Hand-over note: servo for large sport and aerobatic model aircraft

I visited a maker of model aircraft kits. They need a standard digital position servo to move rudders, elevators and ailerons. It goes into a servo tray that already exists. They expect to take 50,000 a year.

**What it must fit**
- Tray opening 41 x 20.5 mm. Four screws with rubber grommets on 49.5 x 10 mm, in 4.4 mm holes.
- Output axis 10 mm from the middle of the hole pattern, toward one end.
- At most 31 mm below the mounting face and 18 mm above it, shaft included.
- Standard horns: 25-tooth spline, 5.9 mm across, held by an M3 screw.
- Receiver supply of 4.8 to 7.4 V through the usual three-way servo plug at 2.54 mm pitch. Commands come as pulses or over a serial bus on the one signal wire.

**What it must do, at 7.4 V**
- 0.88 N m at stall and 0.29 N m lasting.
- 462°/s, which is 60° in 0.13 s.
- ±60° in normal use. Some customers will set up to ±85°. A wrong setting or a hard landing must not drive the servo past its own limits.
- The pushrod sits 10 mm out on the horn, so at stall it pulls sideways with 88 N, 2 mm below the shaft's end.
- Free play at the horn of no more than 0.5°. Pilots feel it around neutral.

**Other points**
- At most 55 g, as a large model carries six or more.
- It works in dust and engine vibration. It isn't expected to survive under water.
- Club workshops should be able to open it and change a stripped gear with a screwdriver.

Processes and suppliers are open.

---

**What the pushrod and the clock ask for**

462°/s is 77 rpm at the horn. A brushed motor of 16 x 17 mm runs free at 16,000 rpm and gives 8.5 mN m at stall, about 8.1 behind its bridge. Speed allows a ratio of at most 16,000 / 77 = 208. Torque, with an estimated 56% gear efficiency, needs at least 0.88 / (0.0081 x 0.56) = 194. The window is narrow, and the train must land inside it.

The tray fixes a body of 40 x 20 mm. Walls of 1.1 mm leave a chamber of 37.8 x 17.8 mm. There is hardly room for a wider motor: the case screws' posts come within about 8.3 mm of its axis.

**Four stages folded onto three axes**

Three stages would need 5.9:1 each. The chamber takes an output wheel of about 17 mm, which is 41 teeth at module 0.4. Its pinion would then have 7 teeth and a root of 2.2 mm, leaving 0.1 mm of wall round a 2 mm pin. So there are four stages: 9:51, 12:48, 10:35 and 16:41, together 203:1.

Giving each gear its own axis in a row takes 9 + 9 + 9 + 11.4 = 38.4 mm between the end centres alone, more than the chamber's length. The train is folded instead. The first and third gears share a centre pin, and the second runs on a pin directly above the motor. A hood on the deck covers the motor pinion and carries that pin. It is open on one side to let the first wheel in, and the second wheel is hat-shaped to clear it.

**Tooth loads choose the metals**

At the output teeth the force is 0.88 N m / 8.2 mm = 107 N. On 3.2 mm of face, with a Lewis factor of 0.35, that is 107 / (3.2 x 0.4 x 0.35) = 240 MPa, which rules out plastic teeth.

The third stage is the hardest on its flanks. Its pinion carries about 0.13 N m, or 65 N along the pitch circle and 69 N across the flank. The contact stress is 0.418 x √(69 x 210,000 / (2 x 0.53)), about 1,540 MPa. Wheel and pinion are therefore both case-hardened 16MnCr5. The second wheel sees about 1,090 MPa at stall but 630 MPa at the lasting load, so heat-treated 42CrMo4 is chosen, with a lasting limit near 750 MPa; its life under repeated stalls is to be tested. The first wheel's teeth carry about 60 MPa in bending, and 7075-T6 aluminium keeps it light. The motor pinion is brass.

All these gears are turned and hobbed. Each wheel is broached to follow its pinion's turned-down teeth and pressed on, so the toothed form backs up the press.

The output gear combines teeth, spline, an off-centre stop lug and a blind slot. Turning can't leave such a lug, so the gear is metal injection moulded, then tapped, hardened, ground at its two bearing seats and nickel-plated.

**A bearing inside the output gear**

A lower bearing under the output wheel would make the servo 2.5 mm taller, half of what the height limits leave spare. The 5 x 9 x 3 mm bearing therefore sits in the wheel's underside, on a hollow post of the deck. A 6 x 10 x 3 mm bearing sits in the cover.

Their middles are 7.2 mm apart. The 88 N pull acts 4.8 mm above the upper one and loads it with 88 x 12 / 7.2 = 147 N, and the lower with 59 N. Tooth force adds about 14 and 100 N. Each carries up to about 160 N, at its own worst horn angle. Bearings of these sizes are rated at roughly 220 and 170 N static, so the lower one has little in hand.

At its step the post sees 160 N x 1.5 mm on a section modulus of 10 mm³, or 24 MPa. Three tall ribs and a low one brace it lower down, where the lever is longer.

**Mouldings with finished gear seats**

At 50,000 a year the case is moulded in PBT-GF30, as gear cover, middle case and bottom cover. The lugs belong to the gear cover, so the upper bearing's load reaches the tray without crossing a seam.

I count on the moulds to hold the seats to about 0.13 mm. That much error in a centre distance changes the backlash by 2 x 0.13 x tan 20° = 0.095 mm, while the meshes have only 0.03 to 0.06 mm. The seats for bushes, pins, dowels, motor and upper bearing are cored small and finished to a position of 0.03 mm. The lower bearing's journal is finished too. Two 2 mm dowels, 16.2 mm apart, line the cover up with the deck.

**Reading the angle and stopping in time**

A magnet under the output would need a second board below the deck, as the main board lies some 18 mm lower. I use a potentiometer there instead. Its split shaft measures 2.08 mm over the flats and springs into a 2.00 mm slot in the output gear, so it adds no play.

The stop lug meets posts in the cover at ±95°. The potentiometer turns 220°, which leaves it 15° beyond each stop. A full stall against a post presses with 0.88 / 0.0061 = 144 N.

**Heat, board and wires**

At 0.29 N m the motor draws about 0.63 A. With 3.5 ohm it loses 0.63² x 3.5 = 1.4 W inside a plastic case. The board senses current and motor temperature, and folds the current back to 0.65 A after 3 s of stall.

The FR4 board, 36 x 16.2 mm, lies under the motor and is soldered to its tabs. Three thin wires run in a loop from the potentiometer to a keyed plug on the board. The three-wire lead leaves through a TPE relief that is squeezed between the middle case and the bottom cover. No wire crosses a moving joint.

Motor, potentiometer, bearings, pins, dowels, screws and connectors are bought.

**Building it and opening it again**

The motor enters the middle case from below, with its pinion on, and is screwed from above. The case is turned over for the potentiometer and the wired board, then set on the bottom cover. The first gear slides in under the hood from the side. Pins and dowels follow, then the second gear, the output gear and the third gear. After greasing, the gear cover goes on and four 2 x 30 mm screws are driven from below.

For service, the same four screws free the gear cover. The bearings' inner rings are push fits, so the cover and the output gear lift off. Changing the motor alone means unsoldering it, which a screwdriver can't do. Motor, pinion and wired board are therefore also sold as one soldered spare, with the lead and its relief on it. The four case screws free the bottom cover too. Once the third and second gears are lifted out, the two motor screws can be reached from above. The old unit then comes out downward, and the potentiometer's plug is moved to the new one.

**Verdicts**

- Tray: met. The body is 40 x 20 mm for an opening of 41 x 20.5 mm, and goes in tilted, lead end first. The 4.4 mm holes match, on 49.5 x 10 mm.
- Output axis: met to 0.1 mm, 10.1 mm from the middle for the 10 mm asked.
- Height: met, 28 of 31 mm below the mounting face and 16 of 18 mm above.
- Horn and plug: met, with 25 teeth on 5.9 mm, an M3 thread and three ways at 2.54 mm.
- Supply: to be tested. The board is planned for 4.8 to 7.4 V, but its components aren't in the model yet.
- Pulse and bus commands: to be tested with the firmware.
- Mass: to be tested. The estimate is 47 g, and the full 300 mm lead and the board's components still have to be weighed with it.
- Stall torque: to be tested. 8.1 mN m x 203 x 0.56 gives 0.92 N m, on an estimated efficiency.
- Lasting torque: to be tested. There is no heat sink for the 1.4 W; if heat makes the board fold the current below 0.63 A, the case needs one.
- Speed: to be tested. 16,000 / 203 gives 472°/s, only 2% in hand for gear drag. If that takes more, a faster motor is needed.
- Travel: met, ±95° between stops for ±85° at most.
- Strength of the stops: to be tested. Whether they stand the 144 N of a wrong setting has to be worked out, and the blow of a hard landing is to be tested; if they don't, the posts must be thicker.
- Side load: to be tested, because of the lower bearing, with 160 N on roughly 170 N. Its maker must confirm that rating, or a stronger bearing has to go in.
- Free play: missed. The teeth alone give 0.44°, and play on the pins brings the estimate to 0.6 to 0.9°. Tighter meshes would risk binding at the seats' tolerance. So before release third pinions must be sorted by tooth thickness to suit each case's measured centre distance, and run closer on their pin, and the pin closer in its bushes. How close, and whether the moulded output teeth are even enough for 0.5° in all, has to be worked out; it costs gauging, a size mark in each case, and spare gears in several sizes. The model doesn't have the sorted pinions and closer pin fits yet.
- Dust: to be tested. Lips and a shielded bearing are there to keep it out, but there are no seals. If it gets in, the upper bearing must be a sealed one.
- Vibration: to be tested.
- Gear change with a screwdriver: met. The output gear and the three compound gears come out after four screws. The motor pinion takes two more, and is changed together with motor and wired board as one soldered spare.
- 50,000 a year: to be tested. Moulding suits it, but seven hobbed gears in each servo make 350,000 a year, and their machine time isn't worked out.

design.py (build123d, millimetres) builds the pieces and their assembly, and ends with product, the parts list, where each made piece names the folder of its shop programs. Its other words: bodies: what moves as one, the first standing still; joins: how the copies of a body hold; joints: a tree, each at 0 in the pose drawn; stops: copies that meet at the end of a range; couples: gears, screws, belts and cables; cables: drawn only; order: each copy with the way it comes from, and how far; show: about six seconds of the product at work; stands: false if it is held, hung or bolted down; mounted: what a wall, door or bench holds; yearly: how many are made in a year; spec: the ratings, loads, sizes and flows of such a product; drives: what moves each axis; tolerances: datums, sizes and fits that matter, by piece. Part 1 of 2:

FILE: design.py
"""Standard digital RC servo: a three-part moulded case, four spur stages, two ball bearings, a potentiometer and one board."""
import math
from collections import namedtuple

from build123d import *


# Case
LENGTH, WIDTH, HEIGHT, CORNER_R = 40, 20, 38.1, 1.3
LOWER_SEAM, UPPER_SEAM = 4.6, 24.6
CASE_L, CASE_W = 39.9, 19.9  # the middle case at its rim; its sides draw toward the deck
WALL, DRAFT, LEAD_IN = 1.1, 0.5, 0.3
SCREW_X, SCREW_Y, SCREW_HOLE_D, POST_R, COVER_POST_R = 17.6, 7.6, 2.3, 2.05, 1.9
RECESS_R, RECESS_DEPTH, BOTTOM_EDGE_R = 2, 1.1, 0.5
FLOOR, DECK, RIB_T, INSIDE_R = 1.2, 1.2, 0.9, 0.35
LIP_PLAY, DECK_LIP, DECK_LIP_H, LAP, LAP_H = 0.1, 0.8, 0.8, 0.6, 0.6  # lips at the two seams
DECK_UNDERSIDE = UPPER_SEAM - DECK
SCREW_WAIST = (LOWER_SEAM + UPPER_SEAM) / 2
DOWEL_X, DOWEL_Y, DOWEL_L, DOWEL_BOSS_D = 3.8, 8.1, 5, 3.2  # two dowels set the gear cover on the deck

# Gear cover: the shoulder line and the two pads as (x, z)
SHOULDER = [(-LENGTH / 2, 33.3), (-1.5, 37.4), (16, 37.4), (LENGTH / 2, 35.1)]
FAR_PAD = [(-16.6, 33), (-14.1, HEIGHT), (-1.2, HEIGHT), (-1.1, 33)]
SHAFT_PAD = [(-0.3, 35), (-0.2, HEIGHT), (17.4, HEIGHT), (19.1, 35)]
PAD_WIDTH, PAD_EDGE_R, SHOULDER_EDGE_R, BRIDGE_D = 18, 0.4, 0.6, 4
LABEL_X, LABEL_L, LABEL_W, LABEL_DEPTH = -7.8, 10.6, 15, 0.1
BOSS_BASE_D, BOSS_TOP_D, BOSS_STEP_D, BOSS_CONE_TOP, BOSS_TOP, SHAFT_HOLE_D = 13.7, 11.2, 10, 39.8, 40.1, 6.3
# Standard servo mount: four open holes on 49.5 x 10, for rubber grommets
LUG_SPAN, LUG_WIDTH, LUG_Z, LUG_T, LUG_R, LUG_ROOT_R = 54.5, 18, 28, 2.5, 0.8, 0.4
MOUNT_X, MOUNT_Y, MOUNT_D, MOUNT_SLOT = 49.5, 10, 4.4, 2.5
RIB_SPAN, RIB_W, RIB_H = 49.4, 2, 0.9
POCKET_Z, CEILING, PILOT_D, FAR_PILOT_TOP, NEAR_PILOT_TOP = 32.4, 36.9, 1.6, 32.4, 34.4

# Gear train, 203:1
# Backlash is what a tooth is thinned by: most on the wheels, and in the two fast stages, which add little play at the output
Teeth = namedtuple("Teeth", "module count shift backlash topping angle", defaults=(0, 20))
MOTOR_PINION, WHEEL_1 = Teeth(0.3, 9, 0.45, 0.01, 0.04), Teeth(0.3, 51, -0.45, 0.05)
PINION_1, WHEEL_2 = Teeth(0.3, 12, 0.4, 0.01), Teeth(0.3, 48, -0.4, 0.05)
PINION_2, WHEEL_3 = Teeth(0.4, 10, 0.4, 0.01), Teeth(0.4, 35, -0.4, 0.02)
PINION_3, OUTPUT_WHEEL = Teeth(0.4, 16, 0.25, 0.01), Teeth(0.4, 41, -0.25, 0.03)
OUTPUT_X = 10.1
CENTRE_X = OUTPUT_X - PINION_3.module * (PINION_3.count + OUTPUT_WHEEL.count) / 2
MOTOR_X = CENTRE_X - MOTOR_PINION.module * (MOTOR_PINION.count + WHEEL_1.count) / 2
MOTOR_PINION_Z, MOTOR_PINION_L = 25, 2.2
WHEEL_1_Z, WHEEL_1_T, PINION_1_L, SPIGOT_1_D = 26.1, 1, 2.15, 3.7
WHEEL_2_Z, WHEEL_2_T, PINION_2_L, SPIGOT_2_D = 27.55, 1.4, 2.5, 4.2
HAT_D, HAT_BORE, HAT_H, HAT_WEB = 9.8, 7.8, 5, 1.5
WHEEL_3_Z, WHEEL_3_T, PINION_3_L, SPIGOT_3_D = 33, 2, 4.7, 6.4
SPIGOT_PROUD, SPIGOT_PRESS, SPIGOT_PLAY = 0.05, 0.03, 0.15
FLANK_PLAY = 0.04  # a keyed hole's grooves are wider than the teeth, so that a wheel is pressed on their ground tips only
KEYED_1_D, KEYED_2_D, KEYED_3_D = SPIGOT_1_D - SPIGOT_PRESS, SPIGOT_2_D - SPIGOT_PRESS, SPIGOT_3_D + SPIGOT_PLAY
# The hardened third wheel has a ground recess, pressed onto a ground land of its pinion's teeth; its keyed hole only drives
LAND_3_D, LAND_3_L, RECESS_3_L, RECESS_3_PRESS = 7.1, 1.2, 1, 0.02
RECESS_3_D = LAND_3_D - RECESS_3_PRESS
# The bores of the first two pinions are wider, as pressing their wheels on closes them
FAST_GEAR_BORE, THIRD_GEAR_BORE = 2.03, 2.01
PIN_D, CENTRE_PIN_L, OUTER_PIN_L, OUTER_PIN_Z = 2, 12.5, 8, 28.8
BUSH_D, BUSH_L, BUSH_BORE, BUSH_EDGE, BUSH_PROUD, BUSH_BOSS_D = 4, 1.3, 2.01, 0.1, 0.1, 7
LOWER_BUSH_Z, UPPER_BUSH_Z = 24.7, 35.2
HOOD_D, HOOD_UNDERSIDE, HOOD_TOP, HOOD_DRAFT, PIN_BOSS_TOP, HOOD_RELIEF_R = 7.2, 27.5, 28.6, 3, 30.95, 8.3

# Output gear; the 25-tooth servo spline takes a standard horn and an M3 screw
OUTPUT_Z, OUTPUT_T, HUB_D, SHAFT_TOP = 29, 3.5, 7.2, 44
SPLINE_TEETH, SPLINE_D, SPLINE_ROOT_D, SPLINE_LAND, SPLINE_Z, SPLINE_CHAMFER = 25, 5.9, 5.35, 0.14, 39.8, (0.4, 0.7)
HORN_THREAD, HORN_THREAD_L, HORN_DRILL, HORN_DRILL_L = 3, 6, 2.5, 7.5
SLOT_W, SLOT_L, SLOT_DEPTH, SLOT_SPRING, RING_RELIEF = 2, 4, 2, 0.08, 0.3
STOP_R, STOP_LUG_D, STOP_LUG_H, TRAVEL = 6.1, 2.4, 2.5, 95
STOP_POST_T, STOP_NEST, STOP_BRACE_W, STOP_BRACE_L = 2, 0.3, 1.6, 4.2
Bearing = namedtuple("Bearing", "bore outside width")
UPPER_BEARING, LOWER_BEARING, UPPER_BEARING_Z, LOWER_BEARING_Z, END_PLAY = Bearing(6, 10, 3), Bearing(5, 9, 3), 35.7, 28.5, 0.2
OUTPUT_POST_D, OUTPUT_POST_BORE, POST_RIB_T, POST_RIB_H, POST_RIB_REACH = 5.9, 3.2, 1.4, 3.3, 8.4
# The outer rings are pressed in; the inner rings are a push fit, so that the cover and the output gear lift off
LOWER_SEAT_D, JOURNAL_D, POST_JOURNAL_D = LOWER_BEARING.outside - 0.01, UPPER_BEARING.bore - 0.01, LOWER_BEARING.bore - 0.01
LOWER_SEAT_L = LOWER_BEARING_Z + LOWER_BEARING.width - OUTPUT_Z
HUB_L = UPPER_BEARING_Z - END_PLAY - OUTPUT_Z
OUTPUT_POST_TOP = LOWER_BEARING_Z + LOWER_BEARING.width - 0.1

# Motor, potentiometer and board
MOTOR_D, MOTOR_L, MOTOR_BOSS_D, MOTOR_SHAFT_D, MOTOR_PINION_BORE = 16, 17, 5, 1.2, 1.15
MOTOR_SCREW, MOTOR_SCREW_L, MOTOR_SCREW_Y, MOTOR_TAB_Y = 1.6, 3, 5.5, 5
MOTOR_KEY_X, POT_KEY, KEY_D, KEY_H, KEY_HOLE_D = -5.5, (3.8, 2.6), 1.2, 1, 1.5  # one peg each lets motor and potentiometer in one way only
POT_PILOT_PLAY = 0.05
POT_L, POT_W, POT_H, POT_TOP, POT_EAR_T, POT_PILOT_D, POT_SHAFT_D = 11, 8.2, 4.5, 23.2, 0.8, 4.5, 3
POT_SCREW, POT_SCREW_L, POT_SCREW_Y, POT_BOSS_D, POT_TAB_X, POT_TAB_L = 1.7, 4.5, 5.9, 3.3, 4.6, 2.5
BOARD_L, BOARD_W, BOARD_T, BOARD_Z, BOARD_NOTCH_R, BOARD_PLAY = 36, 16.2, 0.8, 5, 2.3, 0.25
LEDGE_XS, LEDGE_Y, CRADLE_R, CRADLE_LEG, CRADLE_H = (-15, DOWEL_X, 15), 7.3, MOTOR_D / 2 + 0.2, 6, 8
LEAD_PAD_X, PAD_PITCH, LEAD_HOLE_D, TAB_HOLE_D = 12.4, 2.54, 1, 1.6
# JST SH, three ways at 1 mm
SOCKET_X, SOCKET_Y, SOCKET_L, SOCKET_W, SOCKET_H, SOCKET_PITCH, SOCKET_DEPTH, MATED_H = 7.5, -5.6, 5, 2.9, 4.25, 1, 2.95, 6.3
POT_PLUG_L, POT_PLUG_W, POT_PLUG_GRIP, POT_WIRE_D = 4, 1.8, 0.04, 0.7

Seat = namedtuple("Seat", "x y mouth depth d core_d core_depth")  # depths count upward from the mouth
BUSH_PRESS, BEARING_PRESS, MOTOR_PLAY, DOWEL_PLAY = 0.02, 0.04, 0.01, 0.02
BUSH_CORE_D, PIN_CORE_D, SEAT_STOCK, SEAT_LEAD_IN, REAMER_ROOM = 3.5, 1.5, 0.1, 0.2, 0.5
BUSH_DEPTH, OUTER_PIN_DEPTH = BUSH_L - BUSH_PROUD, PIN_BOSS_TOP - OUTER_PIN_Z
DECK_BUSH_SEAT = Seat(CENTRE_X, 0, LOWER_BUSH_Z + BUSH_DEPTH, -BUSH_DEPTH, BUSH_D - BUSH_PRESS, BUSH_CORE_D, -BUSH_DEPTH - REAMER_ROOM)
OUTER_PIN_SEAT = Seat(MOTOR_X, 0, PIN_BOSS_TOP, -OUTER_PIN_DEPTH, PIN_D, PIN_CORE_D, -OUTER_PIN_DEPTH - REAMER_ROOM)
DECK_DOWEL_SEATS = [Seat(DOWEL_X, s * DOWEL_Y, UPPER_SEAM, -DOWEL_L / 2, PIN_D, PIN_CORE_D, -DOWEL_L / 2 - REAMER_ROOM) for s in (-1, 1)]
MOTOR_SEAT = Seat(MOTOR_X, 0, DECK_UNDERSIDE, DECK + 0.3, MOTOR_BOSS_D + MOTOR_PLAY, MOTOR_BOSS_D - 2 * SEAT_STOCK, DECK)
CASE_SEATS = [DECK_BUSH_SEAT, OUTER_PIN_SEAT, *DECK_DOWEL_SEATS, MOTOR_SEAT]
COVER_BUSH_SEATS = [Seat(x, 0, UPPER_BUSH_Z + BUSH_PROUD, BUSH_DEPTH, BUSH_D - BUSH_PRESS, BUSH_CORE_D, BUSH_DEPTH + REAMER_ROOM) for x in (CENTRE_X, MOTOR_X)]
COVER_DOWEL_SEATS = [Seat(DOWEL_X, s * DOWEL_Y, UPPER_SEAM, DOWEL_L / 2 + 0.5, PIN_D + DOWEL_PLAY, PIN_CORE_D, 6 * PIN_CORE_D) for s in (-1, 1)]
BEARING_SEAT = Seat(OUTPUT_X, 0, UPPER_BEARING_Z, UPPER_BEARING.width, UPPER_BEARING.outside - BEARING_PRESS, UPPER_BEARING.outside - 3 * SEAT_STOCK, UPPER_BEARING.width)
COVER_SEATS = [*COVER_BUSH_SEATS, *COVER_DOWEL_SEATS, BEARING_SEAT]
CENTRE_PIN_Z = DECK_BUSH_SEAT.mouth + DECK_BUSH_SEAT.core_depth
HOOD_ROOF_R = MOTOR_SEAT.core_d / 2 - (HOOD_UNDERSIDE - UPPER_SEAM) * math.tan(math.radians(HOOD_DRAFT))

# Strain relief, lead and plug
LEAD_Z, WIRE_D = 2.55, 1.2
COLLAR_L, COLLAR_W, COLLAR_H, RELIEF_L = 1.4, 7, 4.1, 6.6
NOSE_ROOT, NOSE_TIP = (5.8, 3.1), (5, 2.4)
NECK_W, NECK_H, NECK_L, NECK_SQUEEZE, FLANGE_L = 5.2, 2.5, 1.45, 0.4, 1
PLUG_X, PLUG_L, PLUG_W, PLUG_H = 52, 14, 7.9, 2.6  # J-type servo plug, three sockets at 2.54
CASE_SCREW, CASE_SCREW_L, CASE_SCREW_THREAD_L, CASE_SCREW_HEAD_D = 2, 30, 8, 3.5

UP = (Align.CENTER, Align.CENTER, Align.MIN)
DOWN = (Align.CENTER, Align.CENTER, Align.MAX)
SCREW_PLACES = [(sx * SCREW_X, sy * SCREW_Y) for sx in (-1, 1) for sy in (-1, 1)]
DOWEL_PLACES = [(DOWEL_X, s * DOWEL_Y) for s in (-1, 1)]


def level(z):
    return Plane.XY.offset(z)


def polar(r, angle):
    return r * math.cos(math.radians(angle)), r * math.sin(math.radians(angle))


def turned(outline, x=0, y=0):
    """A solid of revolution about an upright axis at x, y, from its (radius, z) outline."""
    with BuildPart() as body:
        with BuildSketch(Plane.XZ):
            Polygon(*outline, align=None)
        revolve(axis=Axis.Z)
    return Pos(x, y) * body.part


def seat(d, mouth, floor, lead_in=LEAD_IN):
    """The outline of a round seat with a lead-in at its mouth."""
    way = math.copysign(lead_in, floor - mouth)
    return [(0, mouth), (d / 2 + lead_in * 0.6, mouth), (d / 2, mouth + way), (d / 2, floor), (0, floor)]


def cored(hole):
    """A seat as moulded: its lead-in is to size, and runs on into the core."""
    r, core, floor = hole.d / 2, hole.core_d / 2, hole.mouth + hole.core_depth
    taper = math.copysign(SEAT_LEAD_IN + (r - core) / 0.6, hole.depth)
    return turned([(0, hole.mouth), (r + 0.6 * SEAT_LEAD_IN, hole.mouth), (core, hole.mouth + taper), (core, floor), (0, floor)], hole.x, hole.y)


def finished(hole):
    """What the reamer or the boring head takes out of a seat."""
    return turned([(0, hole.mouth), (hole.d / 2, hole.mouth), (hole.d / 2, hole.mouth + hole.depth), (0, hole.mouth + hole.depth)], hole.x, hole.y)


def drafted(plan, start, end, angle=DRAFT):
    """The faces of a plan at height start, drawn up or down to end; their walls lean in by the angle."""
    solids = []
    for face in plan.faces():
        with BuildPart() as body:
            extrude(Pos(0, 0, start) * face, amount=end - start, dir=(0, 0, 1))
            walls = body.faces().filter_by(lambda f: abs(f.normal_at().Z) < 0.1)
            draft(walls, level(start), math.copysign(angle, end - start))
        solids.append(body.solid())
    return solids


def rounded_plan(length, width, radius):
    with BuildSketch() as plan:
        RectangleRounded(length, width, radius)
    return plan.sketch


def room_plan(length, width, post_r=POST_R, corner_r=0.6):
    """The inside of a case part: a rectangle less the four screw posts."""
    with BuildSketch() as plan:
        Rectangle(length, width)
        with GridLocations(2 * (SCREW_X + post_r), 2 * (SCREW_Y + post_r), 2, 2):
            RectangleRounded(4 * post_r, 4 * post_r, post_r, mode=Mode.SUBTRACT)
        fillet([v for v in plan.vertices() if abs(v.X) > length / 2 - 0.01 or abs(v.Y) > width / 2 - 0.01], corner_r)
    return plan.sketch


def hollow(plan, mouth, floor):
    """A drafted room with a round edge at its floor."""
    with BuildPart() as room:
        add(drafted(plan, mouth, floor))
        fillet(room.edges().group_by(Axis.Z)[-1 if floor > mouth else 0], INSIDE_R)
    return room.part


def rim_edges(body):
    """The edges round the upward faces of a body, without the creases between them."""
    upward = body.faces().filter_by(lambda f: f.normal_at().Z > 0.5)
    return [e for e in upward.edges() if sum(e in f.edges() for f in upward) == 1]


def tip_d(teeth):
    return teeth.module * (teeth.count + 2 + 2 * teeth.shift) - teeth.topping


def root_d(teeth):
    return teeth.module * (teeth.count - 2.5 + 2 * teeth.shift)


def half_tooth(teeth, r):
    """Half the angle that an involute tooth takes up at radius r."""
    pitch_r, alpha = teeth.module * teeth.count / 2, math.radians(teeth.angle)
    thick = teeth.module * (math.pi / 2 + 2 * teeth.shift * math.tan(alpha)) - teeth.backlash
    here = math.acos(min(pitch_r * math.cos(alpha) / r, 1))
    return math.degrees(thick / (2 * pitch_r) + math.tan(alpha) - alpha - math.tan(here) + here)


def gear_plan(teeth, outside=None):
    """Involute teeth with round roots; one tooth points along +x."""
    tip, root, pitch = (outside or tip_d(teeth)) / 2, root_d(teeth) / 2, 360 / teeth.count
    foot = root + 0.2 * teeth.module
    start = max(foot, teeth.module * teeth.count / 2 * math.cos(math.radians(teeth.angle)))
    flank = [(r, half_tooth(teeth, r)) for r in (start + (tip - start) * (k / 5) ** 1.5 for k in range(6))]
    foot_angle, tip_angle = flank[0][1], flank[-1][1]
    with BuildLine(mode=Mode.PRIVATE) as tooth:
        for side in (-1, 1):
            Spline(*[polar(r, side * a) for r, a in flank])
            if start > foot:
                Line(polar(foot, side * foot_angle), polar(start, side * foot_angle))
        ThreePointArc(polar(tip, -tip_angle), polar(tip, 0), polar(tip, tip_angle))
        ThreePointArc(polar(foot, foot_angle), polar(root, pitch / 2), polar(foot, pitch - foot_angle))
    with BuildSketch() as plan:
        make_face([edge.rotate(Axis.Z, k * pitch) for k in range(teeth.count) for edge in tooth.edges()])
    return plan.sketch


def keyed_hole(pinion, d):
    """The broached hole that takes a pinion's turned-down teeth; d is across its grooves, whose flanks follow the teeth."""
    outer, inner, pitch = d / 2, keyed_hole_pilot(pinion) / 2, 360 / pinion.count
    middle = (inner + outer) / 2
    a, m, b = (half_tooth(pinion, r) + math.degrees(FLANK_PLAY / 2 / r) for r in (outer, middle, inner))
    with BuildLine(mode=Mode.PRIVATE) as groove:
        for side in (-1, 1):
            ThreePointArc(polar(inner, side * b), polar(middle, side * m), polar(outer, side * a))
        ThreePointArc(polar(outer, -a), polar(outer, 0), polar(outer, a))
        ThreePointArc(polar(inner, b), polar(inner, pitch / 2), polar(inner, pitch - b))
    with BuildSketch() as plan:
        make_face([edge.rotate(Axis.Z, k * pitch) for k in range(pinion.count) for edge in groove.edges()])
    return plan.sketch


def keyed_hole_pilot(pinion):
    return round(root_d(pinion) + 0.6 * pinion.module, 1)


def meshing(left, right, right_turn):
    """The turn of a gear that meshes with the one on its +x side."""
    return (180 - right.count * (right_turn - 180)) % 360 / left.count


def pad(outline):
    """One of the two raised pads on the gear cover."""
    foot = outline[0][1]
    with BuildPart() as body:
        with BuildSketch(Plane.XZ):
            Polygon(*outline[::-1], align=None)
        extrude(amount=PAD_WIDTH / 2, both=True)
        draft(body.faces().filter_by(Axis.Y), level(foot), 2 * DRAFT)
        fillet(body.edges().filter_by(lambda e: e.center().Z > foot + 0.1), PAD_EDGE_R)
    return body.part


def lugs():
    """Both mounting lugs, with their open holes and ribs."""
    with BuildSketch() as plate:
        RectangleRounded(LUG_SPAN, LUG_WIDTH, LUG_R)
        with GridLocations(MOUNT_X, MOUNT_Y, 2, 2):
            Circle(MOUNT_D / 2, mode=Mode.SUBTRACT)
        with GridLocations(LUG_SPAN, MOUNT_Y, 2, 2):
            Rectangle(MOUNT_D, MOUNT_SLOT, mode=Mode.SUBTRACT)
    with BuildSketch() as rib:
        SlotOverall(RIB_SPAN, RIB_W)
    with BuildPart() as body:
        add(drafted(plate.sketch, LUG_Z, LUG_Z + LUG_T, 2 * DRAFT))
        add(drafted(rib.sketch, LUG_Z + LUG_T, LUG_Z + LUG_T + RIB_H, 4 * DRAFT))
        fillet(body.edges().group_by(Axis.Z)[-1], 0.25)
    return body.part


def cover_skin():
    """The gear cover before it is hollowed."""
    with BuildPart() as skin:
        add(drafted(rounded_plan(LENGTH, WIDTH, CORNER_R), UPPER_SEAM, HEIGHT))
        with BuildSketch(Plane.XZ) as side:
            Polygon((-LENGTH / 2, 0), (LENGTH / 2, 0), *SHOULDER[::-1], align=None)
            fillet(side.vertices().group_by(Axis.Y)[-1], 2)
        extrude(amount=WIDTH, both=True, mode=Mode.INTERSECT)
        fillet(rim_edges(skin), SHOULDER_EDGE_R)
        # Under the lugs the end walls draw toward the core, and blend into the lugs
        for plane in (Plane.XZ, Plane.XZ.rotated((0, 0, 180))):
            foot, root = LENGTH / 2 - 0.08, LENGTH / 2 - 0.04
            with BuildSketch(plane):
                Polygon((foot, UPPER_SEAM), (LUG_SPAN, UPPER_SEAM), (LUG_SPAN, LUG_Z), (root, LUG_Z), align=None)
            extrude(amount=WIDTH, both=True, mode=Mode.SUBTRACT)
            with BuildSketch(plane) as blend:
                Polygon((foot - 0.5, UPPER_SEAM), (foot, UPPER_SEAM), (root, LUG_Z), (root + 1, LUG_Z), (root + 1, LUG_Z + 1), (foot - 0.5, LUG_Z + 1), align=None)
                fillet(blend.vertices().sort_by_distance((root, LUG_Z, 0))[0], LUG_ROOT_R)
            extrude(amount=WIDTH / 2 - CORNER_R - 0.1, both=True)
        add([pad(FAR_PAD), pad(SHAFT_PAD), lugs()])
        add(turned([(0, CEILING), (BRIDGE_D / 2, CEILING), (BRIDGE_D / 2 - 0.05, HEIGHT), (0, HEIGHT)], CENTRE_X))
        add(turned([(0, HEIGHT), (BOSS_BASE_D / 2, HEIGHT), (BOSS_TOP_D / 2, BOSS_CONE_TOP), (BOSS_STEP_D / 2, BOSS_CONE_TOP),
                    (BOSS_STEP_D / 2 - 0.05, BOSS_TOP), (0, BOSS_TOP)], OUTPUT_X))
        with BuildSketch(level(HEIGHT)):
            with Locations((LABEL_X, 0)):
                RectangleRounded(LABEL_L, LABEL_W, 0.5)
        extrude(amount=-LABEL_DEPTH, mode=Mode.SUBTRACT)
    return skin.part


def pad_pocket(start, top_start, end):
    """The hollow under a pad."""
    with BuildPart() as pocket:
        with BuildSketch(Plane.XZ):
            Polygon((start, POCKET_Z), (end + 0.1, POCKET_Z), (end, CEILING), (top_start, CEILING), align=None)
        extrude(amount=PAD_WIDTH / 2 - WALL, both=True)
        draft(pocket.faces().filter_by(Axis.Y), level(POCKET_Z), 2 * DRAFT)
        fillet(pocket.edges().filter_by(lambda e: e.center().Z > POCKET_Z + 0.1), INSIDE_R)
    return pocket.part


def cover_room():
    """The gear chamber, with its bosses, its cored seats and two braced posts in which the stop lug nests."""
    bearing_top = UPPER_BEARING_Z + UPPER_BEARING.width
    boss_bottom = UPPER_BUSH_Z + BUSH_PROUD
    nest_r = STOP_LUG_D / 2 - (CEILING - OUTPUT_Z - OUTPUT_T - STOP_LUG_H) * math.tan(math.radians(DRAFT))
    stop_face, stop_start = nest_r - STOP_NEST, UPPER_BEARING.outside / 2 + 0.25
    with BuildSketch() as bush_bosses:
        with Locations((MOTOR_X, 0), (CENTRE_X, 0)):
            Circle(BUSH_BOSS_D / 2)
    with BuildSketch() as bearing_boss:
        with Locations((OUTPUT_X, 0)):
            Circle(UPPER_BEARING.outside / 2 + WALL)
    with BuildSketch() as spine:
        with Locations(((MOTOR_X + OUTPUT_X) / 2, 0)):
            Rectangle(OUTPUT_X - MOTOR_X, RIB_T)
    with BuildSketch() as stop_posts:
        for s in (-1, 1):
            with Locations(Location((OUTPUT_X, 0), s * TRAVEL)):
                with Locations((stop_start, s * (stop_face + STOP_POST_T / 2))):
                    Rectangle(WIDTH / 2 - stop_start, STOP_POST_T, align=(Align.MIN, Align.CENTER))
                with Locations((stop_start, s * (stop_face + STOP_BRACE_L / 2))):
                    Rectangle(STOP_BRACE_W, STOP_BRACE_L, align=(Align.MIN, Align.CENTER))
                with Locations((STOP_R, 0)):
                    Circle(nest_r, mode=Mode.SUBTRACT)
            with Locations((DOWEL_X + 1, s * (DOWEL_Y - 1.3))):
                Rectangle(RIB_T, STOP_BRACE_W)
    with BuildSketch() as dowel_bosses:
        for x, y in DOWEL_PLACES:
            with Locations((x, y + math.copysign(DOWEL_BOSS_D / 2, y))):
                SlotCenterToCenter(DOWEL_BOSS_D, DOWEL_BOSS_D, rotation=90)
    with BuildPart() as room:
        add(drafted(room_plan(LENGTH - 2 * WALL, WIDTH - 2 * WALL, COVER_POST_R), UPPER_SEAM, HEIGHT))
        with BuildSketch(Plane.XZ) as side:
            Polygon((-LENGTH / 2, 0), (LENGTH / 2, 0), *[(x, z - WALL) for x, z in SHOULDER[::-1]], align=None)
            fillet(side.vertices().group_by(Axis.Y)[-1], 2)
        extrude(amount=WIDTH, both=True, mode=Mode.INTERSECT)
        fillet(rim_edges(room), INSIDE_R)
        add(pad_pocket(FAR_PAD[0][0] + WALL, FAR_PAD[1][0] + 0.6 * WALL, FAR_PAD[2][0] - WALL))
        add(pad_pocket(SHAFT_PAD[0][0] + WALL, SHAFT_PAD[1][0] + WALL, OUTPUT_X + BOSS_TOP_D / 2 - 0.3))
        add(drafted(bush_bosses.sketch, CEILING, boss_bottom, 2 * DRAFT), mode=Mode.SUBTRACT)
        add(drafted(bearing_boss.sketch, CEILING, UPPER_BEARING_Z, 2 * DRAFT), mode=Mode.SUBTRACT)
        add(drafted(spine.sketch, CEILING, UPPER_BEARING_Z + 0.2, 2 * DRAFT), mode=Mode.SUBTRACT)
        add(drafted(stop_posts.sketch, CEILING, OUTPUT_Z + OUTPUT_T + 0.4), mode=Mode.SUBTRACT)
        add(drafted(dowel_bosses.sketch, CEILING, UPPER_SEAM), mode=Mode.SUBTRACT)
        # Seats, the shaft's way out and the pilot holes of the case screws
        add([cored(hole) for hole in COVER_SEATS])
        relief = UPPER_BEARING.outside / 2 - 0.7
        add(turned([(0, bearing_top), (relief, bearing_top), (relief, bearing_top + RING_RELIEF), (SHAFT_HOLE_D / 2 + 0.02, bearing_top + RING_RELIEF),
                    (SHAFT_HOLE_D / 2, BOSS_TOP), (0, BOSS_TOP)], OUTPUT_X))
        for x, y in SCREW_PLACES:
            add(turned(seat(PILOT_D, UPPER_SEAM, NEAR_PILOT_TOP if x > 0 else FAR_PILOT_TOP, 0.4), x, y))
    return room.part


def cover_moulding():
    with BuildPart() as cover:
        add(cover_skin())
        add(cover_room(), mode=Mode.SUBTRACT)
    return cover.part


def make_gear_cover():
    with BuildPart() as cover:
        add(cover_moulding())
        add([finished(hole) for hole in COVER_SEATS], mode=Mode.SUBTRACT)
    return cover.part


def hood_core():
    """The tapered room for the motor pinion under the hood."""
    return turned([(0, UPPER_SEAM), (MOTOR_SEAT.core_d / 2, UPPER_SEAM), (HOOD_ROOF_R, HOOD_UNDERSIDE), (0, HOOD_UNDERSIDE)], MOTOR_X)


def output_post_bore():
    """The way of the potentiometer's shaft through the deck's post."""
    r, step = OUTPUT_POST_BORE / 2, UPPER_SEAM - 0.2
    return turned(seat(POT_PILOT_D + POT_PILOT_PLAY, DECK_UNDERSIDE, step)[:-1] + [(r + 0.08, step), (r, OUTPUT_POST_TOP), (0, OUTPUT_POST_TOP)], OUTPUT_X)


def deck_lip():
    """The lip that closes the upper seam; it is broken at the dowels."""
    length, width = LENGTH - 2 * (WALL + LIP_PLAY), WIDTH - 2 * (WALL + LIP_PLAY)
    top = UPPER_SEAM + DECK_LIP_H
    with BuildPart() as lip:
        add(drafted(room_plan(length, width, COVER_POST_R + LIP_PLAY), UPPER_SEAM, top))
        chamfer(lip.edges().group_by(Axis.Z)[-1], LEAD_IN)
        add(drafted(room_plan(length - 2 * DECK_LIP, width - 2 * DECK_LIP, COVER_POST_R + LIP_PLAY + DECK_LIP, 0.2), top, UPPER_SEAM, 2 * DRAFT), mode=Mode.SUBTRACT)
        with Locations((DOWEL_X, 0, UPPER_SEAM)):
            Box(DOWEL_BOSS_D + 1, WIDTH, DECK_LIP_H, align=UP, mode=Mode.SUBTRACT)
    return lip.part


def post_ribs():
    """Ribs that brace the output post against tooth and horn; the fourth is low, under the first wheel."""
    with BuildPart() as rib:
        with BuildSketch(Plane.XZ):
            Polygon((0, 0), (POST_RIB_REACH, 0), (POST_RIB_REACH, DECK_LIP_H / 2), (OUTPUT_POST_D / 2 + 0.6, POST_RIB_H), (0, POST_RIB_H), align=None)
        extrude(amount=POST_RIB_T / 2, both=True)
        draft(rib.faces().filter_by(lambda f: abs(f.normal_at().Z) < 0.1), Plane.XY, DRAFT)
    with BuildSketch() as low_rib:
        Rectangle(OUTPUT_X - CENTRE_X - BUSH_D / 2 - 0.5, POST_RIB_T, align=(Align.MAX, Align.CENTER))
    with BuildPart() as ribs:
        with PolarLocations(0, 3, start_angle=-90, angular_range=270):
            add(rib.part)
        add(drafted(low_rib.sketch, 0, WHEEL_1_Z - UPPER_SEAM - 0.5))
    return Pos(OUTPUT_X, 0, UPPER_SEAM) * ribs.part


def case_skin():
    """The middle case's walls and deck before they are hollowed."""
    return drafted(rounded_plan(CASE_L, CASE_W, CORNER_R), LOWER_SEAM, UPPER_SEAM)[0]


def case_moulding():
    length, width = CASE_L - 2 * WALL, CASE_W - 2 * WALL
    rebate_top, ear_top = LOWER_SEAM + LAP_H + 0.1, POT_TOP - POT_H + POT_EAR_T
    with BuildSketch() as tongue:
        with Locations((length / 2, 0)):
            Rectangle(WALL - LIP_PLAY, NECK_W - 2 * LIP_PLAY, align=(Align.MIN, Align.CENTER))
    with BuildSketch() as ledges:
        for x in LEDGE_XS:
            with Locations((x, 0)):
                with GridLocations(0, LEDGE_Y + width / 2 + 0.4, 1, 2):
                    Rectangle(1.5 * RIB_T if x == DOWEL_X else 2 * RIB_T, width / 2 + 0.4 - LEDGE_Y)
    with BuildSketch() as dowel_bosses:
        with Locations(*DOWEL_PLACES):
            Rectangle(DOWEL_BOSS_D + 0.6, DOWEL_BOSS_D - 0.2)
    with BuildSketch() as cradle:
        with Locations((MOTOR_X, 0)):
            Circle(CRADLE_R + WALL)
        with Locations((MOTOR_X + CRADLE_LEG, 0)):
            Rectangle(WALL, width + 0.4, align=(Align.MIN, Align.CENTER))
            Rectangle(LENGTH, WIDTH, align=(Align.MAX, Align.CENTER), mode=Mode.SUBTRACT)
        with Locations((MOTOR_X, 0)):
            Circle(CRADLE_R, mode=Mode.SUBTRACT)
    with BuildSketch() as pot_bosses:
        with Locations((OUTPUT_X, POT_SCREW_Y), (OUTPUT_X, -POT_SCREW_Y)):
            Circle(POT_BOSS_D / 2)
        with Locations((OUTPUT_X, 0)):
            with GridLocations(0, POT_SCREW_Y + width / 2, 1, 2):
                Rectangle(RIB_T - 0.1, width / 2 - POT_SCREW_Y)
    with BuildSketch() as hood:
        with Locations((MOTOR_X, 0)):
            Circle(HOOD_D / 2)
        with Locations((CENTRE_X, 0)):
            Circle(HOOD_RELIEF_R, mode=Mode.SUBTRACT)
    with BuildPart() as case:
        add(case_skin())
        # Motor room, the rebate for the bottom cover's lip and the tongue that squeezes the strain relief onto the lead
        add(hollow(room_plan(length, width), LOWER_SEAM, DECK_UNDERSIDE), mode=Mode.SUBTRACT)
        add(drafted(room_plan(CASE_L - 2 * LAP, CASE_W - 2 * LAP), LOWER_SEAM, rebate_top), mode=Mode.SUBTRACT)
        add(drafted(tongue.sketch, rebate_top, LEAD_Z + NECK_H / 2 - NECK_SQUEEZE))
        # Ledges above the board, the motor's cradle and the potentiometer's bosses
        add(drafted(ledges.sketch, DECK_UNDERSIDE, BOARD_Z + BOARD_T + BOARD_PLAY))
        add(drafted(cradle.sketch, DECK_UNDERSIDE, DECK_UNDERSIDE - CRADLE_H))
        add(drafted(pot_bosses.sketch, DECK_UNDERSIDE, ear_top))
        for s in (-1, 1):
            add(turned(seat(0.8 * POT_SCREW, ear_top, DECK_UNDERSIDE + 0.3), OUTPUT_X, s * POT_SCREW_Y), mode=Mode.SUBTRACT)
        add(drafted(dowel_bosses.sketch, DECK_UNDERSIDE, UPPER_SEAM - DOWEL_L / 2 - REAMER_ROOM - RIB_T))
        # The peg that clocks the motor, and the hole for the potentiometer's
        with Locations((MOTOR_X + MOTOR_KEY_X, 0, DECK_UNDERSIDE)):
            Cone(KEY_D / 2 - 0.1, KEY_D / 2, KEY_H, align=DOWN)
        with Locations((OUTPUT_X + POT_KEY[0], POT_KEY[1], DECK_UNDERSIDE)):
            Cylinder(KEY_HOLE_D / 2, DECK, align=UP, mode=Mode.SUBTRACT)
        add(deck_lip())
        # Hood over the motor pinion: open toward the first wheel, it carries the outer pin
        add(drafted(hood.sketch, UPPER_SEAM, HOOD_TOP, 2 * DRAFT))
        add(turned([(0, HOOD_UNDERSIDE), (HOOD_ROOF_R, HOOD_UNDERSIDE), (HOOD_ROOF_R - 0.15, PIN_BOSS_TOP), (0, PIN_BOSS_TOP)], MOTOR_X))
        add(hood_core(), mode=Mode.SUBTRACT)
        with Locations(*[(MOTOR_X, s * MOTOR_SCREW_Y, DECK_UNDERSIDE) for s in (-1, 1)]):
            Cylinder(MOTOR_SCREW / 2 + 0.15, DECK, align=UP, mode=Mode.SUBTRACT)
        # Boss of the centre pin's bush
        boss_top = DECK_BUSH_SEAT.mouth
        add(turned([(0, UPPER_SEAM), (BUSH_BOSS_D / 2 + 0.05, UPPER_SEAM), (BUSH_BOSS_D / 2, boss_top), (0, boss_top)], CENTRE_X))
        # Hollow post for the lower bearing
        post, journal = OUTPUT_POST_D / 2, POST_JOURNAL_D / 2 + SEAT_STOCK
        add(turned([(0, UPPER_SEAM), (post + 0.4, UPPER_SEAM), (post + 0.1, UPPER_SEAM + 0.4), (post, LOWER_BEARING_Z), (journal + 0.03, LOWER_BEARING_Z),
                    (journal, OUTPUT_POST_TOP - 0.5), (journal - 0.25, OUTPUT_POST_TOP), (0, OUTPUT_POST_TOP)], OUTPUT_X))
        add(post_ribs())
        add([output_post_bore(), *[cored(hole) for hole in CASE_SEATS]], mode=Mode.SUBTRACT)
        # Ways of the case screws, cored from both ends
        r = SCREW_HOLE_D / 2
        for x, y in SCREW_PLACES:
            add(turned([(0, LOWER_SEAM), (r + 0.05, LOWER_SEAM), (r - 0.05, SCREW_WAIST), (r + 0.05, UPPER_SEAM), (0, UPPER_SEAM)], x, y), mode=Mode.SUBTRACT)
    return case.part


def make_middle_case():
    with BuildPart() as case:
        add(case_moulding())
        add([finished(hole) for hole in CASE_SEATS], mode=Mode.SUBTRACT)
        # The lower bearing's journal
        with BuildSketch(level(LOWER_BEARING_Z)):
            with Locations((OUTPUT_X, 0)):
                Circle(OUTPUT_POST_D)
                Circle(POST_JOURNAL_D / 2, mode=Mode.SUBTRACT)
        extrude(amount=LOWER_BEARING.width, mode=Mode.SUBTRACT)
    return case.part


def bottom_tray(z):
    """The bottom cover's outside from the seam down to z, with its lower edge rounded."""
    with BuildPart() as tray:
        add(drafted(rounded_plan(LENGTH, WIDTH, CORNER_R), LOWER_SEAM, z))
        fillet(tray.edges().group_by(Axis.Z)[0], BOTTOM_EDGE_R)
    return tray.part


def bottom_skin():
    """The bottom cover before it is hollowed, with a recess for a screw head at each corner."""
    with BuildSketch() as recesses:
        with GridLocations(2 * (SCREW_X + RECESS_R), 2 * (SCREW_Y + RECESS_R), 2, 2):
            RectangleRounded(4 * RECESS_R, 4 * RECESS_R, RECESS_R)
    with BuildPart() as skin:
        add(bottom_tray(0))
        add(drafted(recesses.sketch, 0, LOWER_SEAM, 2 * DRAFT), mode=Mode.SUBTRACT)
        add(bottom_tray(RECESS_DEPTH))
    return skin.part


def make_bottom_cover():
    length, width = (size - 2 * (LAP + LIP_PLAY) for size in (CASE_L, CASE_W))
    top, notch_floor = LOWER_SEAM + LAP_H, LEAD_Z - NECK_H / 2
    with BuildSketch() as ribs:
        with Locations(*[(x, s * (LEDGE_Y + 0.8)) for x in LEDGE_XS for s in (-1, 1)]):
            Rectangle(RIB_T, 1.6)
    with BuildPart() as cover:
        add(bottom_skin())
        # Lip, room and ribs under the board
        add(drafted(room_plan(length, width, POST_R + LIP_PLAY), LOWER_SEAM, top, 10 * DRAFT))
        add(hollow(room_plan(length - 2 * LAP, width - 2 * LAP, RECESS_R + 0.8), LOWER_SEAM, FLOOR), mode=Mode.SUBTRACT)
        with BuildSketch(level(LOWER_SEAM)):
            add(rounded_plan(length - 2 * LAP, width - 2 * LAP, 0.4))
        extrude(amount=LAP_H, mode=Mode.SUBTRACT)
        add(drafted(ribs.sketch, FLOOR, BOARD_Z))
        # Notch for the strain relief
        with BuildSketch(Plane.YZ.offset(LENGTH / 2)):
            Polygon((-NECK_W / 2, notch_floor), (NECK_W / 2, notch_floor), (NECK_W / 2 + 0.05, top), (-NECK_W / 2 - 0.05, top), align=None)
        extrude(amount=-2 * WALL, mode=Mode.SUBTRACT)
        with Locations(*[(x, y, RECESS_DEPTH) for x, y in SCREW_PLACES]):
            Cone(SCREW_HOLE_D / 2 - 0.05, SCREW_HOLE_D / 2, LOWER_SEAM - RECESS_DEPTH, align=UP, mode=Mode.SUBTRACT)
    return cover.part


def lead_way():
    """The way of the flat lead through the strain relief."""
    with BuildPart() as way:
        for x, play in ((-NECK_L - FLANGE_L, 0.16), (RELIEF_L, 0)):
            with BuildSketch(Plane.YZ.offset(x)):
                SlotOverall(3 * WIRE_D + play, WIRE_D + play)
        loft(ruled=True)
    return way.part


def relief_nose():
    with BuildPart() as nose:
        for x, size in ((COLLAR_L, NOSE_ROOT), (RELIEF_L, NOSE_TIP)):
            with BuildSketch(Plane.YZ.offset(x)):
                RectangleRounded(*size, 0.5)
        loft(ruled=True)
        fillet(nose.edges().group_by(Axis.X)[-1], 0.3)
    return nose.part


def make_strain_relief():
    """Along x, from the collar's face on the case."""
    with BuildPart() as relief:
        with BuildSketch(Plane.YZ):
            RectangleRounded(COLLAR_W, COLLAR_H, 0.6)
        extrude(amount=COLLAR_L)
        fillet(relief.edges().group_by(Axis.X)[-1], 0.35)
        add(relief_nose())
        # Neck in the case wall and flange behind it
        with BuildSketch(Plane.YZ):
            RectangleRounded(NECK_W, NECK_H, 0.2)
        extrude(amount=-NECK_L)
        with BuildSketch(Plane.YZ.offset(-NECK_L)):
            RectangleRounded(COLLAR_W, NECK_H, 0.6)
        extrude(amount=-FLANGE_L)
        add(lead_way(), mode=Mode.SUBTRACT)
    return relief.part


def spline():
    """The serrated end of the output shaft: sloping flanks and a chamfered tip."""
    start, top, (across, along) = SPLINE_Z - OUTPUT_Z, SHAFT_TOP - OUTPUT_Z, SPLINE_CHAMFER
    pitch, land, r = 360 / SPLINE_TEETH, math.degrees(SPLINE_LAND / SPLINE_D), SPLINE_D / 2
    tooth = ((SPLINE_D, -land), (SPLINE_D, land), (SPLINE_ROOT_D, pitch / 2 - land), (SPLINE_ROOT_D, pitch / 2 + land))
    with BuildSketch() as plan:
        Polygon(*[polar(d / 2, k * pitch + at) for k in range(SPLINE_TEETH) for d, at in tooth], align=None)
    with BuildPart() as body:
        extrude(Pos(0, 0, start) * plan.sketch, amount=top - start)
        add(turned([(0, start), (r + across, start), (r + across, top - 2 * along), (r - across, top), (0, top)]), mode=Mode.INTERSECT)
    return body.part


def drive_slot():
    """The slot for the potentiometer's shaft."""
    with BuildPart() as slot:
        with BuildSketch(level(LOWER_SEAT_L + RING_RELIEF)):
            SlotOverall(SLOT_L, SLOT_W)
        extrude(amount=SLOT_DEPTH)
    return slot.part


def output_outline():
    """The outline of the output gear as (radius, z), from the wheel's underside to the spline."""
    wheel, hub, journal = tip_d(OUTPUT_WHEEL) / 2, HUB_D / 2, JOURNAL_D / 2
    start = SPLINE_Z - OUTPUT_Z
    return [(wheel, 0), (wheel, OUTPUT_T - 0.2), (wheel - 0.2, OUTPUT_T), (hub, OUTPUT_T), (hub, HUB_L), (journal, HUB_L),
            (journal, start - LEAD_IN), (journal - 0.03, start)]


def make_output_gear():
    top, start = SHAFT_TOP - OUTPUT_Z, SPLINE_Z - OUTPUT_Z
    pocket, relief = LOWER_SEAT_L + RING_RELIEF, LOWER_BEARING.outside / 2 - 0.5
    thread, drill = HORN_THREAD / 2, HORN_DRILL / 2
    with BuildPart() as gear:
        extrude(gear_plan(OUTPUT_WHEEL, tip_d(OUTPUT_WHEEL) + 0.02), amount=OUTPUT_T)
        with Locations((0, 0, OUTPUT_T)):
            Cylinder(HUB_D, start - OUTPUT_T, align=UP)
        add(turned([(0, 0), *output_outline(), (0, start)]), mode=Mode.INTERSECT)
        add(spline())
        # Bearing seat, drive slot, stop lug and horn thread
        add(turned(seat(LOWER_SEAT_D, 0, LOWER_SEAT_L)[:-1] + [(relief, LOWER_SEAT_L), (relief, pocket), (0, pocket)]), mode=Mode.SUBTRACT)
        add(drive_slot(), mode=Mode.SUBTRACT)
        lug, lug_top = STOP_LUG_D / 2, OUTPUT_T + STOP_LUG_H
        add(turned([(0, OUTPUT_T), (lug + 0.2, OUTPUT_T), (lug, OUTPUT_T + 0.2), (lug, lug_top - 0.2), (lug - 0.2, lug_top), (0, lug_top)], STOP_R))
        add(turned([(0, top), (thread + 0.2, top), (thread, top - 0.2), (thread, top - HORN_THREAD_L), (drill, top - HORN_THREAD_L), (drill, top - HORN_DRILL_L),
                    (0, top - HORN_DRILL_L - 0.6 * drill)]), mode=Mode.SUBTRACT)
    return gear.part


def pinion_outline(teeth, length, spigot_d, spigot_l):
    """The turned outline of a pinion, from the spigot's end; the shoulder is at z = 0."""
    spigot, tip = spigot_d / 2, tip_d(teeth) / 2
    return [(spigot - 0.12, -spigot_l), (spigot, -spigot_l + 0.3), (spigot, 0), (tip, 0), (tip, length - 0.2), (tip - 0.2, length)]


def pinion(teeth, length, spigot_d, wheel_t, bore):
    """A pinion whose teeth run on, turned down, as the spigot of its wheel."""
    spigot_l = wheel_t + SPIGOT_PROUD
    with BuildPart() as body:
        with BuildSketch(level(-spigot_l)):
            add(gear_plan(teeth, tip_d(teeth) + 0.02))
        extrude(amount=spigot_l + length)
        add(turned([(bore / 2, -spigot_l), *pinion_outline(teeth, length, spigot_d, spigot_l), (bore / 2, length)]), mode=Mode.INTERSECT)
    return body.part


def flat_wheel(teeth, thickness, hub_teeth, keyed_d):
    with BuildPart() as body:
        with BuildSketch():
            add(gear_plan(teeth))
            add(keyed_hole(hub_teeth, keyed_d), mode=Mode.SUBTRACT)
        extrude(amount=thickness)
    return body.part


def make_pinion_1():
    return pinion(PINION_1, PINION_1_L, SPIGOT_1_D, WHEEL_1_T, FAST_GEAR_BORE)


def make_pinion_2():
    return pinion(PINION_2, PINION_2_L, SPIGOT_2_D, HAT_WEB, FAST_GEAR_BORE)


def make_pinion_3():
    with BuildPart() as gear:
        add(pinion(PINION_3, PINION_3_L, SPIGOT_3_D, WHEEL_3_T - RECESS_3_L, THIRD_GEAR_BORE))
        with BuildSketch():
            Circle(LAND_3_D)
            Circle(LAND_3_D / 2, mode=Mode.SUBTRACT)
        extrude(amount=LAND_3_L, mode=Mode.SUBTRACT)
    return gear.part


def make_wheel_1():
    return flat_wheel(WHEEL_1, WHEEL_1_T, PINION_1, KEYED_1_D)


def make_wheel_2():
    """Hat-shaped: it covers the hood of the deck."""
    with BuildPart() as wheel:
        extrude(gear_plan(WHEEL_2), amount=WHEEL_2_T)
        add(turned([(0, WHEEL_2_T), (HAT_D / 2, WHEEL_2_T), (HAT_D / 2, HAT_H - LEAD_IN), (HAT_D / 2 - LEAD_IN, HAT_H), (0, HAT_H)]))
        Cylinder(HAT_BORE / 2, HAT_H - HAT_WEB, align=UP, mode=Mode.SUBTRACT)
        with BuildSketch():
            add(keyed_hole(PINION_2, KEYED_2_D))
        extrude(amount=HAT_H, mode=Mode.SUBTRACT)
    return wheel.part


def make_wheel_3():
    with BuildPart() as wheel:
        add(flat_wheel(WHEEL_3, WHEEL_3_T, PINION_3, KEYED_3_D))
        add(turned(seat(RECESS_3_D, 0, RECESS_3_L, SEAT_LEAD_IN)), mode=Mode.SUBTRACT)
    return wheel.part


def make_motor_pinion():
    with BuildPart() as gear:
        extrude(gear_plan(MOTOR_PINION), amount=MOTOR_PINION_L)
        Cylinder(MOTOR_PINION_BORE / 2, MOTOR_PINION_L, align=UP, mode=Mode.SUBTRACT)
    return gear.part


def make_pin_bush():
    """Plain, and a light press fit, so that it doesn't split its boss."""
    with BuildPart() as bush:
        Cylinder(BUSH_D / 2, BUSH_L, align=UP)
        Cylinder(BUSH_BORE / 2, BUSH_L, align=UP, mode=Mode.SUBTRACT)
        chamfer(bush.edges().filter_by(GeomType.CIRCLE), BUSH_EDGE)
    return bush.part


def board_holes():
    """Holes of the motor tabs and the lead, as (x, y, diameter)."""
    return [(MOTOR_X, s * MOTOR_TAB_Y, TAB_HOLE_D) for s in (-1, 1)] + [(LEAD_PAD_X, k * PAD_PITCH, LEAD_HOLE_D) for k in (-1, 0, 1)]


def board_plan():
    return room_plan(BOARD_L, BOARD_W, BOARD_NOTCH_R, 0.3)


def make_control_board():
    with BuildPart() as board:
        with BuildSketch():
            add(board_plan())
            for x, y, d in board_holes():
                with Locations((x, y)):
                    Circle(d / 2, mode=Mode.SUBTRACT)
        extrude(amount=BOARD_T)
    return board.part


# Bought parts

def make_motor():
    """Can, magnets, end cap and tabs; the front face, with its pilot, two threads and a locating hole, is at z = 0."""
    r, shaft = MOTOR_D / 2, MOTOR_SHAFT_D / 2 + 0.02
    with BuildPart() as motor:
        add(turned([(shaft, 1), (MOTOR_BOSS_D / 2 - 0.2, 1), (MOTOR_BOSS_D / 2, 0.8), (MOTOR_BOSS_D / 2, 0), (r - 0.5, 0), (r, -0.5), (r, -MOTOR_L), (2.5, -MOTOR_L),
                    (2.3, -MOTOR_L - 0.3), (0, -MOTOR_L - 0.3), (0, -MOTOR_L + 0.3), (shaft, -MOTOR_L + 0.3), (shaft, -MOTOR_L + 1.8), (r - 0.6, -MOTOR_L + 1.8),
                    (r - 0.6, -13), (r - 2.2, -13), (r - 2.2, -3), (r - 0.6, -3), (r - 0.6, -1.6), (shaft, -1.6)]))
        with Locations(*[(0, s * MOTOR_SCREW_Y) for s in (-1, 1)]):
            Cylinder(MOTOR_SCREW / 2, 1.6, align=DOWN, mode=Mode.SUBTRACT)
        with Locations((MOTOR_KEY_X, 0)):
            Cylinder(KEY_HOLE_D / 2, 1.6, align=DOWN, mode=Mode.SUBTRACT)
        with Locations(*[(0, s * MOTOR_TAB_Y, -MOTOR_L) for s in (-1, 1)]):
            Box(1.4, 0.3, 2.3, align=DOWN)
    return motor.part

def make_motor_rotor():
    """Shaft, three-pole armature and commutator; the knurl under the pinion is drawn plain."""
    r, top = MOTOR_SHAFT_D / 2, MOTOR_PINION_Z + MOTOR_PINION_L - DECK_UNDERSIDE
    with BuildPart() as rotor:
        add(turned([(0, top), (r - 0.15, top), (r, top - 0.3), (r, -1.7), (1.5, -1.7), (1.5, -2.2), (4.2, -2.2), (4.6, -3.2), (5.6, -3.2), (5.6, -12.8), (4.6, -12.8),
                    (4.2, -13.8), (1.6, -13.8), (1.6, -MOTOR_L + 1.9), (r, -MOTOR_L + 1.9), (r, -MOTOR_L + 0.4), (0, -MOTOR_L + 0.4)]))
        with Locations((0, 0, -2)):
            with PolarLocations(4.5, 3):
                Box(4, 1.2, 12, align=DOWN, mode=Mode.SUBTRACT)
    return rotor.part


def make_potentiometer():
    """Body with pilot, locating peg, two ears and three tabs; its top face is at z = 0."""
    with BuildPart() as pot:
        with BuildSketch():
            RectangleRounded(POT_L, POT_W, 1)
        extrude(amount=-POT_H)
        with BuildSketch(level(-POT_H)):
            SlotCenterToCenter(2 * POT_SCREW_Y, POT_BOSS_D, rotation=90)
            with GridLocations(0, 2 * POT_SCREW_Y, 1, 2):
                Circle(POT_SCREW / 2 + 0.2, mode=Mode.SUBTRACT)
        extrude(amount=POT_EAR_T)
        add(turned([(0, 0), (POT_PILOT_D / 2, 0), (POT_PILOT_D / 2, 0.8), (POT_PILOT_D / 2 - 0.2, 1), (0, 1)]))
        with Locations(POT_KEY):
            Cone(KEY_D / 2, KEY_D / 2 - 0.1, KEY_H, align=UP)
        with Locations(*[(POT_TAB_X, k * PAD_PITCH, -POT_H) for k in (-1, 0, 1)]):
            Box(0.3, 1, POT_TAB_L, align=DOWN)
        add(turned([(0, 1), (POT_SHAFT_D / 2 + 0.02, 1), (POT_SHAFT_D / 2 + 0.02, -1.2), (3.5, -1.2), (3.5, -3), (0, -3)]), mode=Mode.SUBTRACT)
    return pot.part


def make_potentiometer_shaft():
    """Wiper disc, and a shaft with two flats; it is split, so that it springs into the drive slot without play."""
    flats = OUTPUT_Z + LOWER_SEAT_L - POT_TOP
    top, r = flats + RING_RELIEF + SLOT_DEPTH - 0.4, POT_SHAFT_D / 2
    with BuildPart() as shaft:
        add(turned([(0, -2.9), (3.3, -2.9), (3.3, -1.3), (r, -1.3), (r, top), (0, top)]))
        with Locations(*[(0, s * ((SLOT_W + SLOT_SPRING) / 2 + r / 2), flats) for s in (-1, 1)]):
            Box(POT_SHAFT_D, r, top, align=UP, mode=Mode.SUBTRACT)
        chamfer(shaft.edges().group_by(Axis.Z)[-1], LEAD_IN)
        with Locations((0, 0, top)):
            Box(POT_SHAFT_D, 0.5, 8, align=DOWN, mode=Mode.SUBTRACT)
    return shaft.part


def inner_ring(size):
    bore, section = size.bore / 2, (size.outside - size.bore) / 2
    with BuildPart() as ring:
        add(turned([(bore + 0.1, 0), (bore + 0.32 * section, 0), (bore + 0.32 * section, size.width), (bore + 0.1, size.width), (bore, size.width - 0.1), (bore, 0.1)]))
        with Locations((0, 0, size.width / 2)):
            Torus(bore + section / 2, 0.3 * section + 0.01, mode=Mode.SUBTRACT)
    return ring.part


def outer_ring(size):
    """Balls and shields are drawn as one with the ring."""
    r, section, w = size.outside / 2, (size.outside - size.bore) / 2, size.width
    land, lip = r - 0.3 * section, r - 0.64 * section
    with BuildPart() as ring:
        add(turned([(land, 0), (r - 0.1, 0), (r, 0.1), (r, w - 0.1), (r - 0.1, w), (land, w), (land, w - 0.1), (lip, w - 0.1), (lip, w - 0.3), (land, w - 0.3),
                    (land, 0.3), (lip, 0.3), (lip, 0.1), (land, 0.1)]))
        with Locations((0, 0, w / 2)):
            with PolarLocations(r - section / 2, 11, start_angle=15):
                Sphere(0.3 * section, rotation=(0, 0, 180))
    return ring.part


def make_upper_inner_ring():
    return inner_ring(UPPER_BEARING)


def make_upper_outer_ring():
    return outer_ring(UPPER_BEARING)


def make_lower_inner_ring():
    return inner_ring(LOWER_BEARING)


def make_lower_outer_ring():
    return outer_ring(LOWER_BEARING)


def plain_pin(length):
    with BuildPart() as pin:
        Cylinder(PIN_D / 2, length, align=UP)
        chamfer(pin.edges().filter_by(GeomType.CIRCLE), 0.2)
    return pin.part


def make_centre_pin():
    return plain_pin(CENTRE_PIN_L)


def make_outer_pin():
    return plain_pin(OUTER_PIN_L)


def make_dowel():
    return plain_pin(DOWEL_L)


def plug_nose(grip=0):
    """The part of the potentiometer's plug that enters the socket, with its two key ribs, which hold it by friction."""
    with BuildSketch() as plan:
        Rectangle(POT_PLUG_L - 0.6, POT_PLUG_W)
        with Locations((0, POT_PLUG_W / 4)):
            Rectangle(POT_PLUG_L + grip, POT_PLUG_W / 2)
    return plan.sketch


def make_potentiometer_socket():
    """It stands on the board at z = 0; contacts and solder tails are left off."""
    with BuildPart() as socket:
        Box(SOCKET_L, SOCKET_W, SOCKET_H, align=UP)
        with BuildSketch(level(SOCKET_H)):
            add(plug_nose())
        extrude(amount=-SOCKET_DEPTH, mode=Mode.SUBTRACT)
    return socket.part


def make_potentiometer_plug():
    """As it sits in the socket, with the board at z = 0."""
    with BuildPart() as plug:
        with BuildSketch(level(SOCKET_H)):
            add(plug_nose(POT_PLUG_GRIP))
        extrude(amount=-SOCKET_DEPTH)
        with Locations((0, 0, SOCKET_H)):
            Box(SOCKET_L, SOCKET_W - 0.1, MATED_H - SOCKET_H, align=UP)
        with Locations((0, 0, MATED_H)):
            with GridLocations(SOCKET_PITCH, 0, 3, 1):
                Box(0.8, 1.2, 1.5, align=DOWN, mode=Mode.SUBTRACT)
    return plug.part


def pan_screw(d, length, head_d, head_h, point):
    """A cross-recessed pan head on z = 0, the shank toward -z."""
    with BuildPart() as screw:
        Cylinder(head_d / 2, head_h, align=UP)
        fillet(screw.edges().sort_by(Axis.Z)[-1], 0.7 * head_h)
        add(turned([(0, 0), (d / 2, 0), (d / 2, point - length), (d / 2 - 0.45 * point, -length), (0, -length)]))
        with BuildPart(mode=Mode.SUBTRACT):
            with Locations((0, 0, head_h)):
                Box(0.55 * head_d, 0.22 * d, head_h, align=DOWN)
                Box(0.22 * d, 0.55 * head_d, head_h, align=DOWN)
                Cone(0.1 * head_d, 0.27 * head_d, 0.85 * head_h, align=DOWN, mode=Mode.INTERSECT)
    return screw.part


def make_case_screw():
    return pan_screw(CASE_SCREW, CASE_SCREW_L, CASE_SCREW_HEAD_D, RECESS_DEPTH, 0.6)


def make_motor_screw():
    return pan_screw(MOTOR_SCREW, MOTOR_SCREW_L, 3.2, 1.3, 0.2)


def make_potentiometer_screw():
    return pan_screw(POT_SCREW, POT_SCREW_L, 3.2, 1.3, 0.6)


def make_plug():
    """Along x from the lead's end, with the key fin beside the signal socket."""
    with BuildPart() as plug:
        Box(PLUG_L, PLUG_W, PLUG_H, align=(Align.MIN, Align.CENTER, Align.MIN))
        chamfer(plug.edges().group_by(Axis.X)[-1], LEAD_IN)
        with Locations((4, PLUG_W / 2, PLUG_H)):
            Box(PLUG_L - 4.5, 1.2, 0.7, align=(Align.MIN, Align.MIN, Align.MAX))
        for y in (-PAD_PITCH, 0, PAD_PITCH):
            with Locations((PLUG_L, y, PLUG_H / 2)):
                Box(6, 0.9, 0.9, align=(Align.MAX, Align.CENTER, Align.CENTER), mode=Mode.SUBTRACT)
            with Locations((0, y, PLUG_H / 2)):
                Box(2, 1.7, 1.7, align=(Align.MIN, Align.CENTER, Align.CENTER), mode=Mode.SUBTRACT)
            with Locations((5.5, y, PLUG_H)):
                Box(3, 1.4, 0.5, align=DOWN, mode=Mode.SUBTRACT)
    return plug.part


# Each gear stands turned into mesh with the next
GEAR_3_TURN = meshing(PINION_3, OUTPUT_WHEEL, 0)
GEAR_2_TURN = meshing(PINION_2, WHEEL_3, GEAR_3_TURN)
GEAR_1_TURN = (180 - WHEEL_2.count * GEAR_2_TURN) % 360 / PINION_1.count
ROTOR_TURN = meshing(MOTOR_PINION, WHEEL_1, GEAR_1_TURN)

if __name__ == "__main__":
    bush, dowel, case_screw, motor_screw, pot_screw = make_pin_bush(), make_dowel(), make_case_screw(), make_motor_screw(), make_potentiometer_screw()
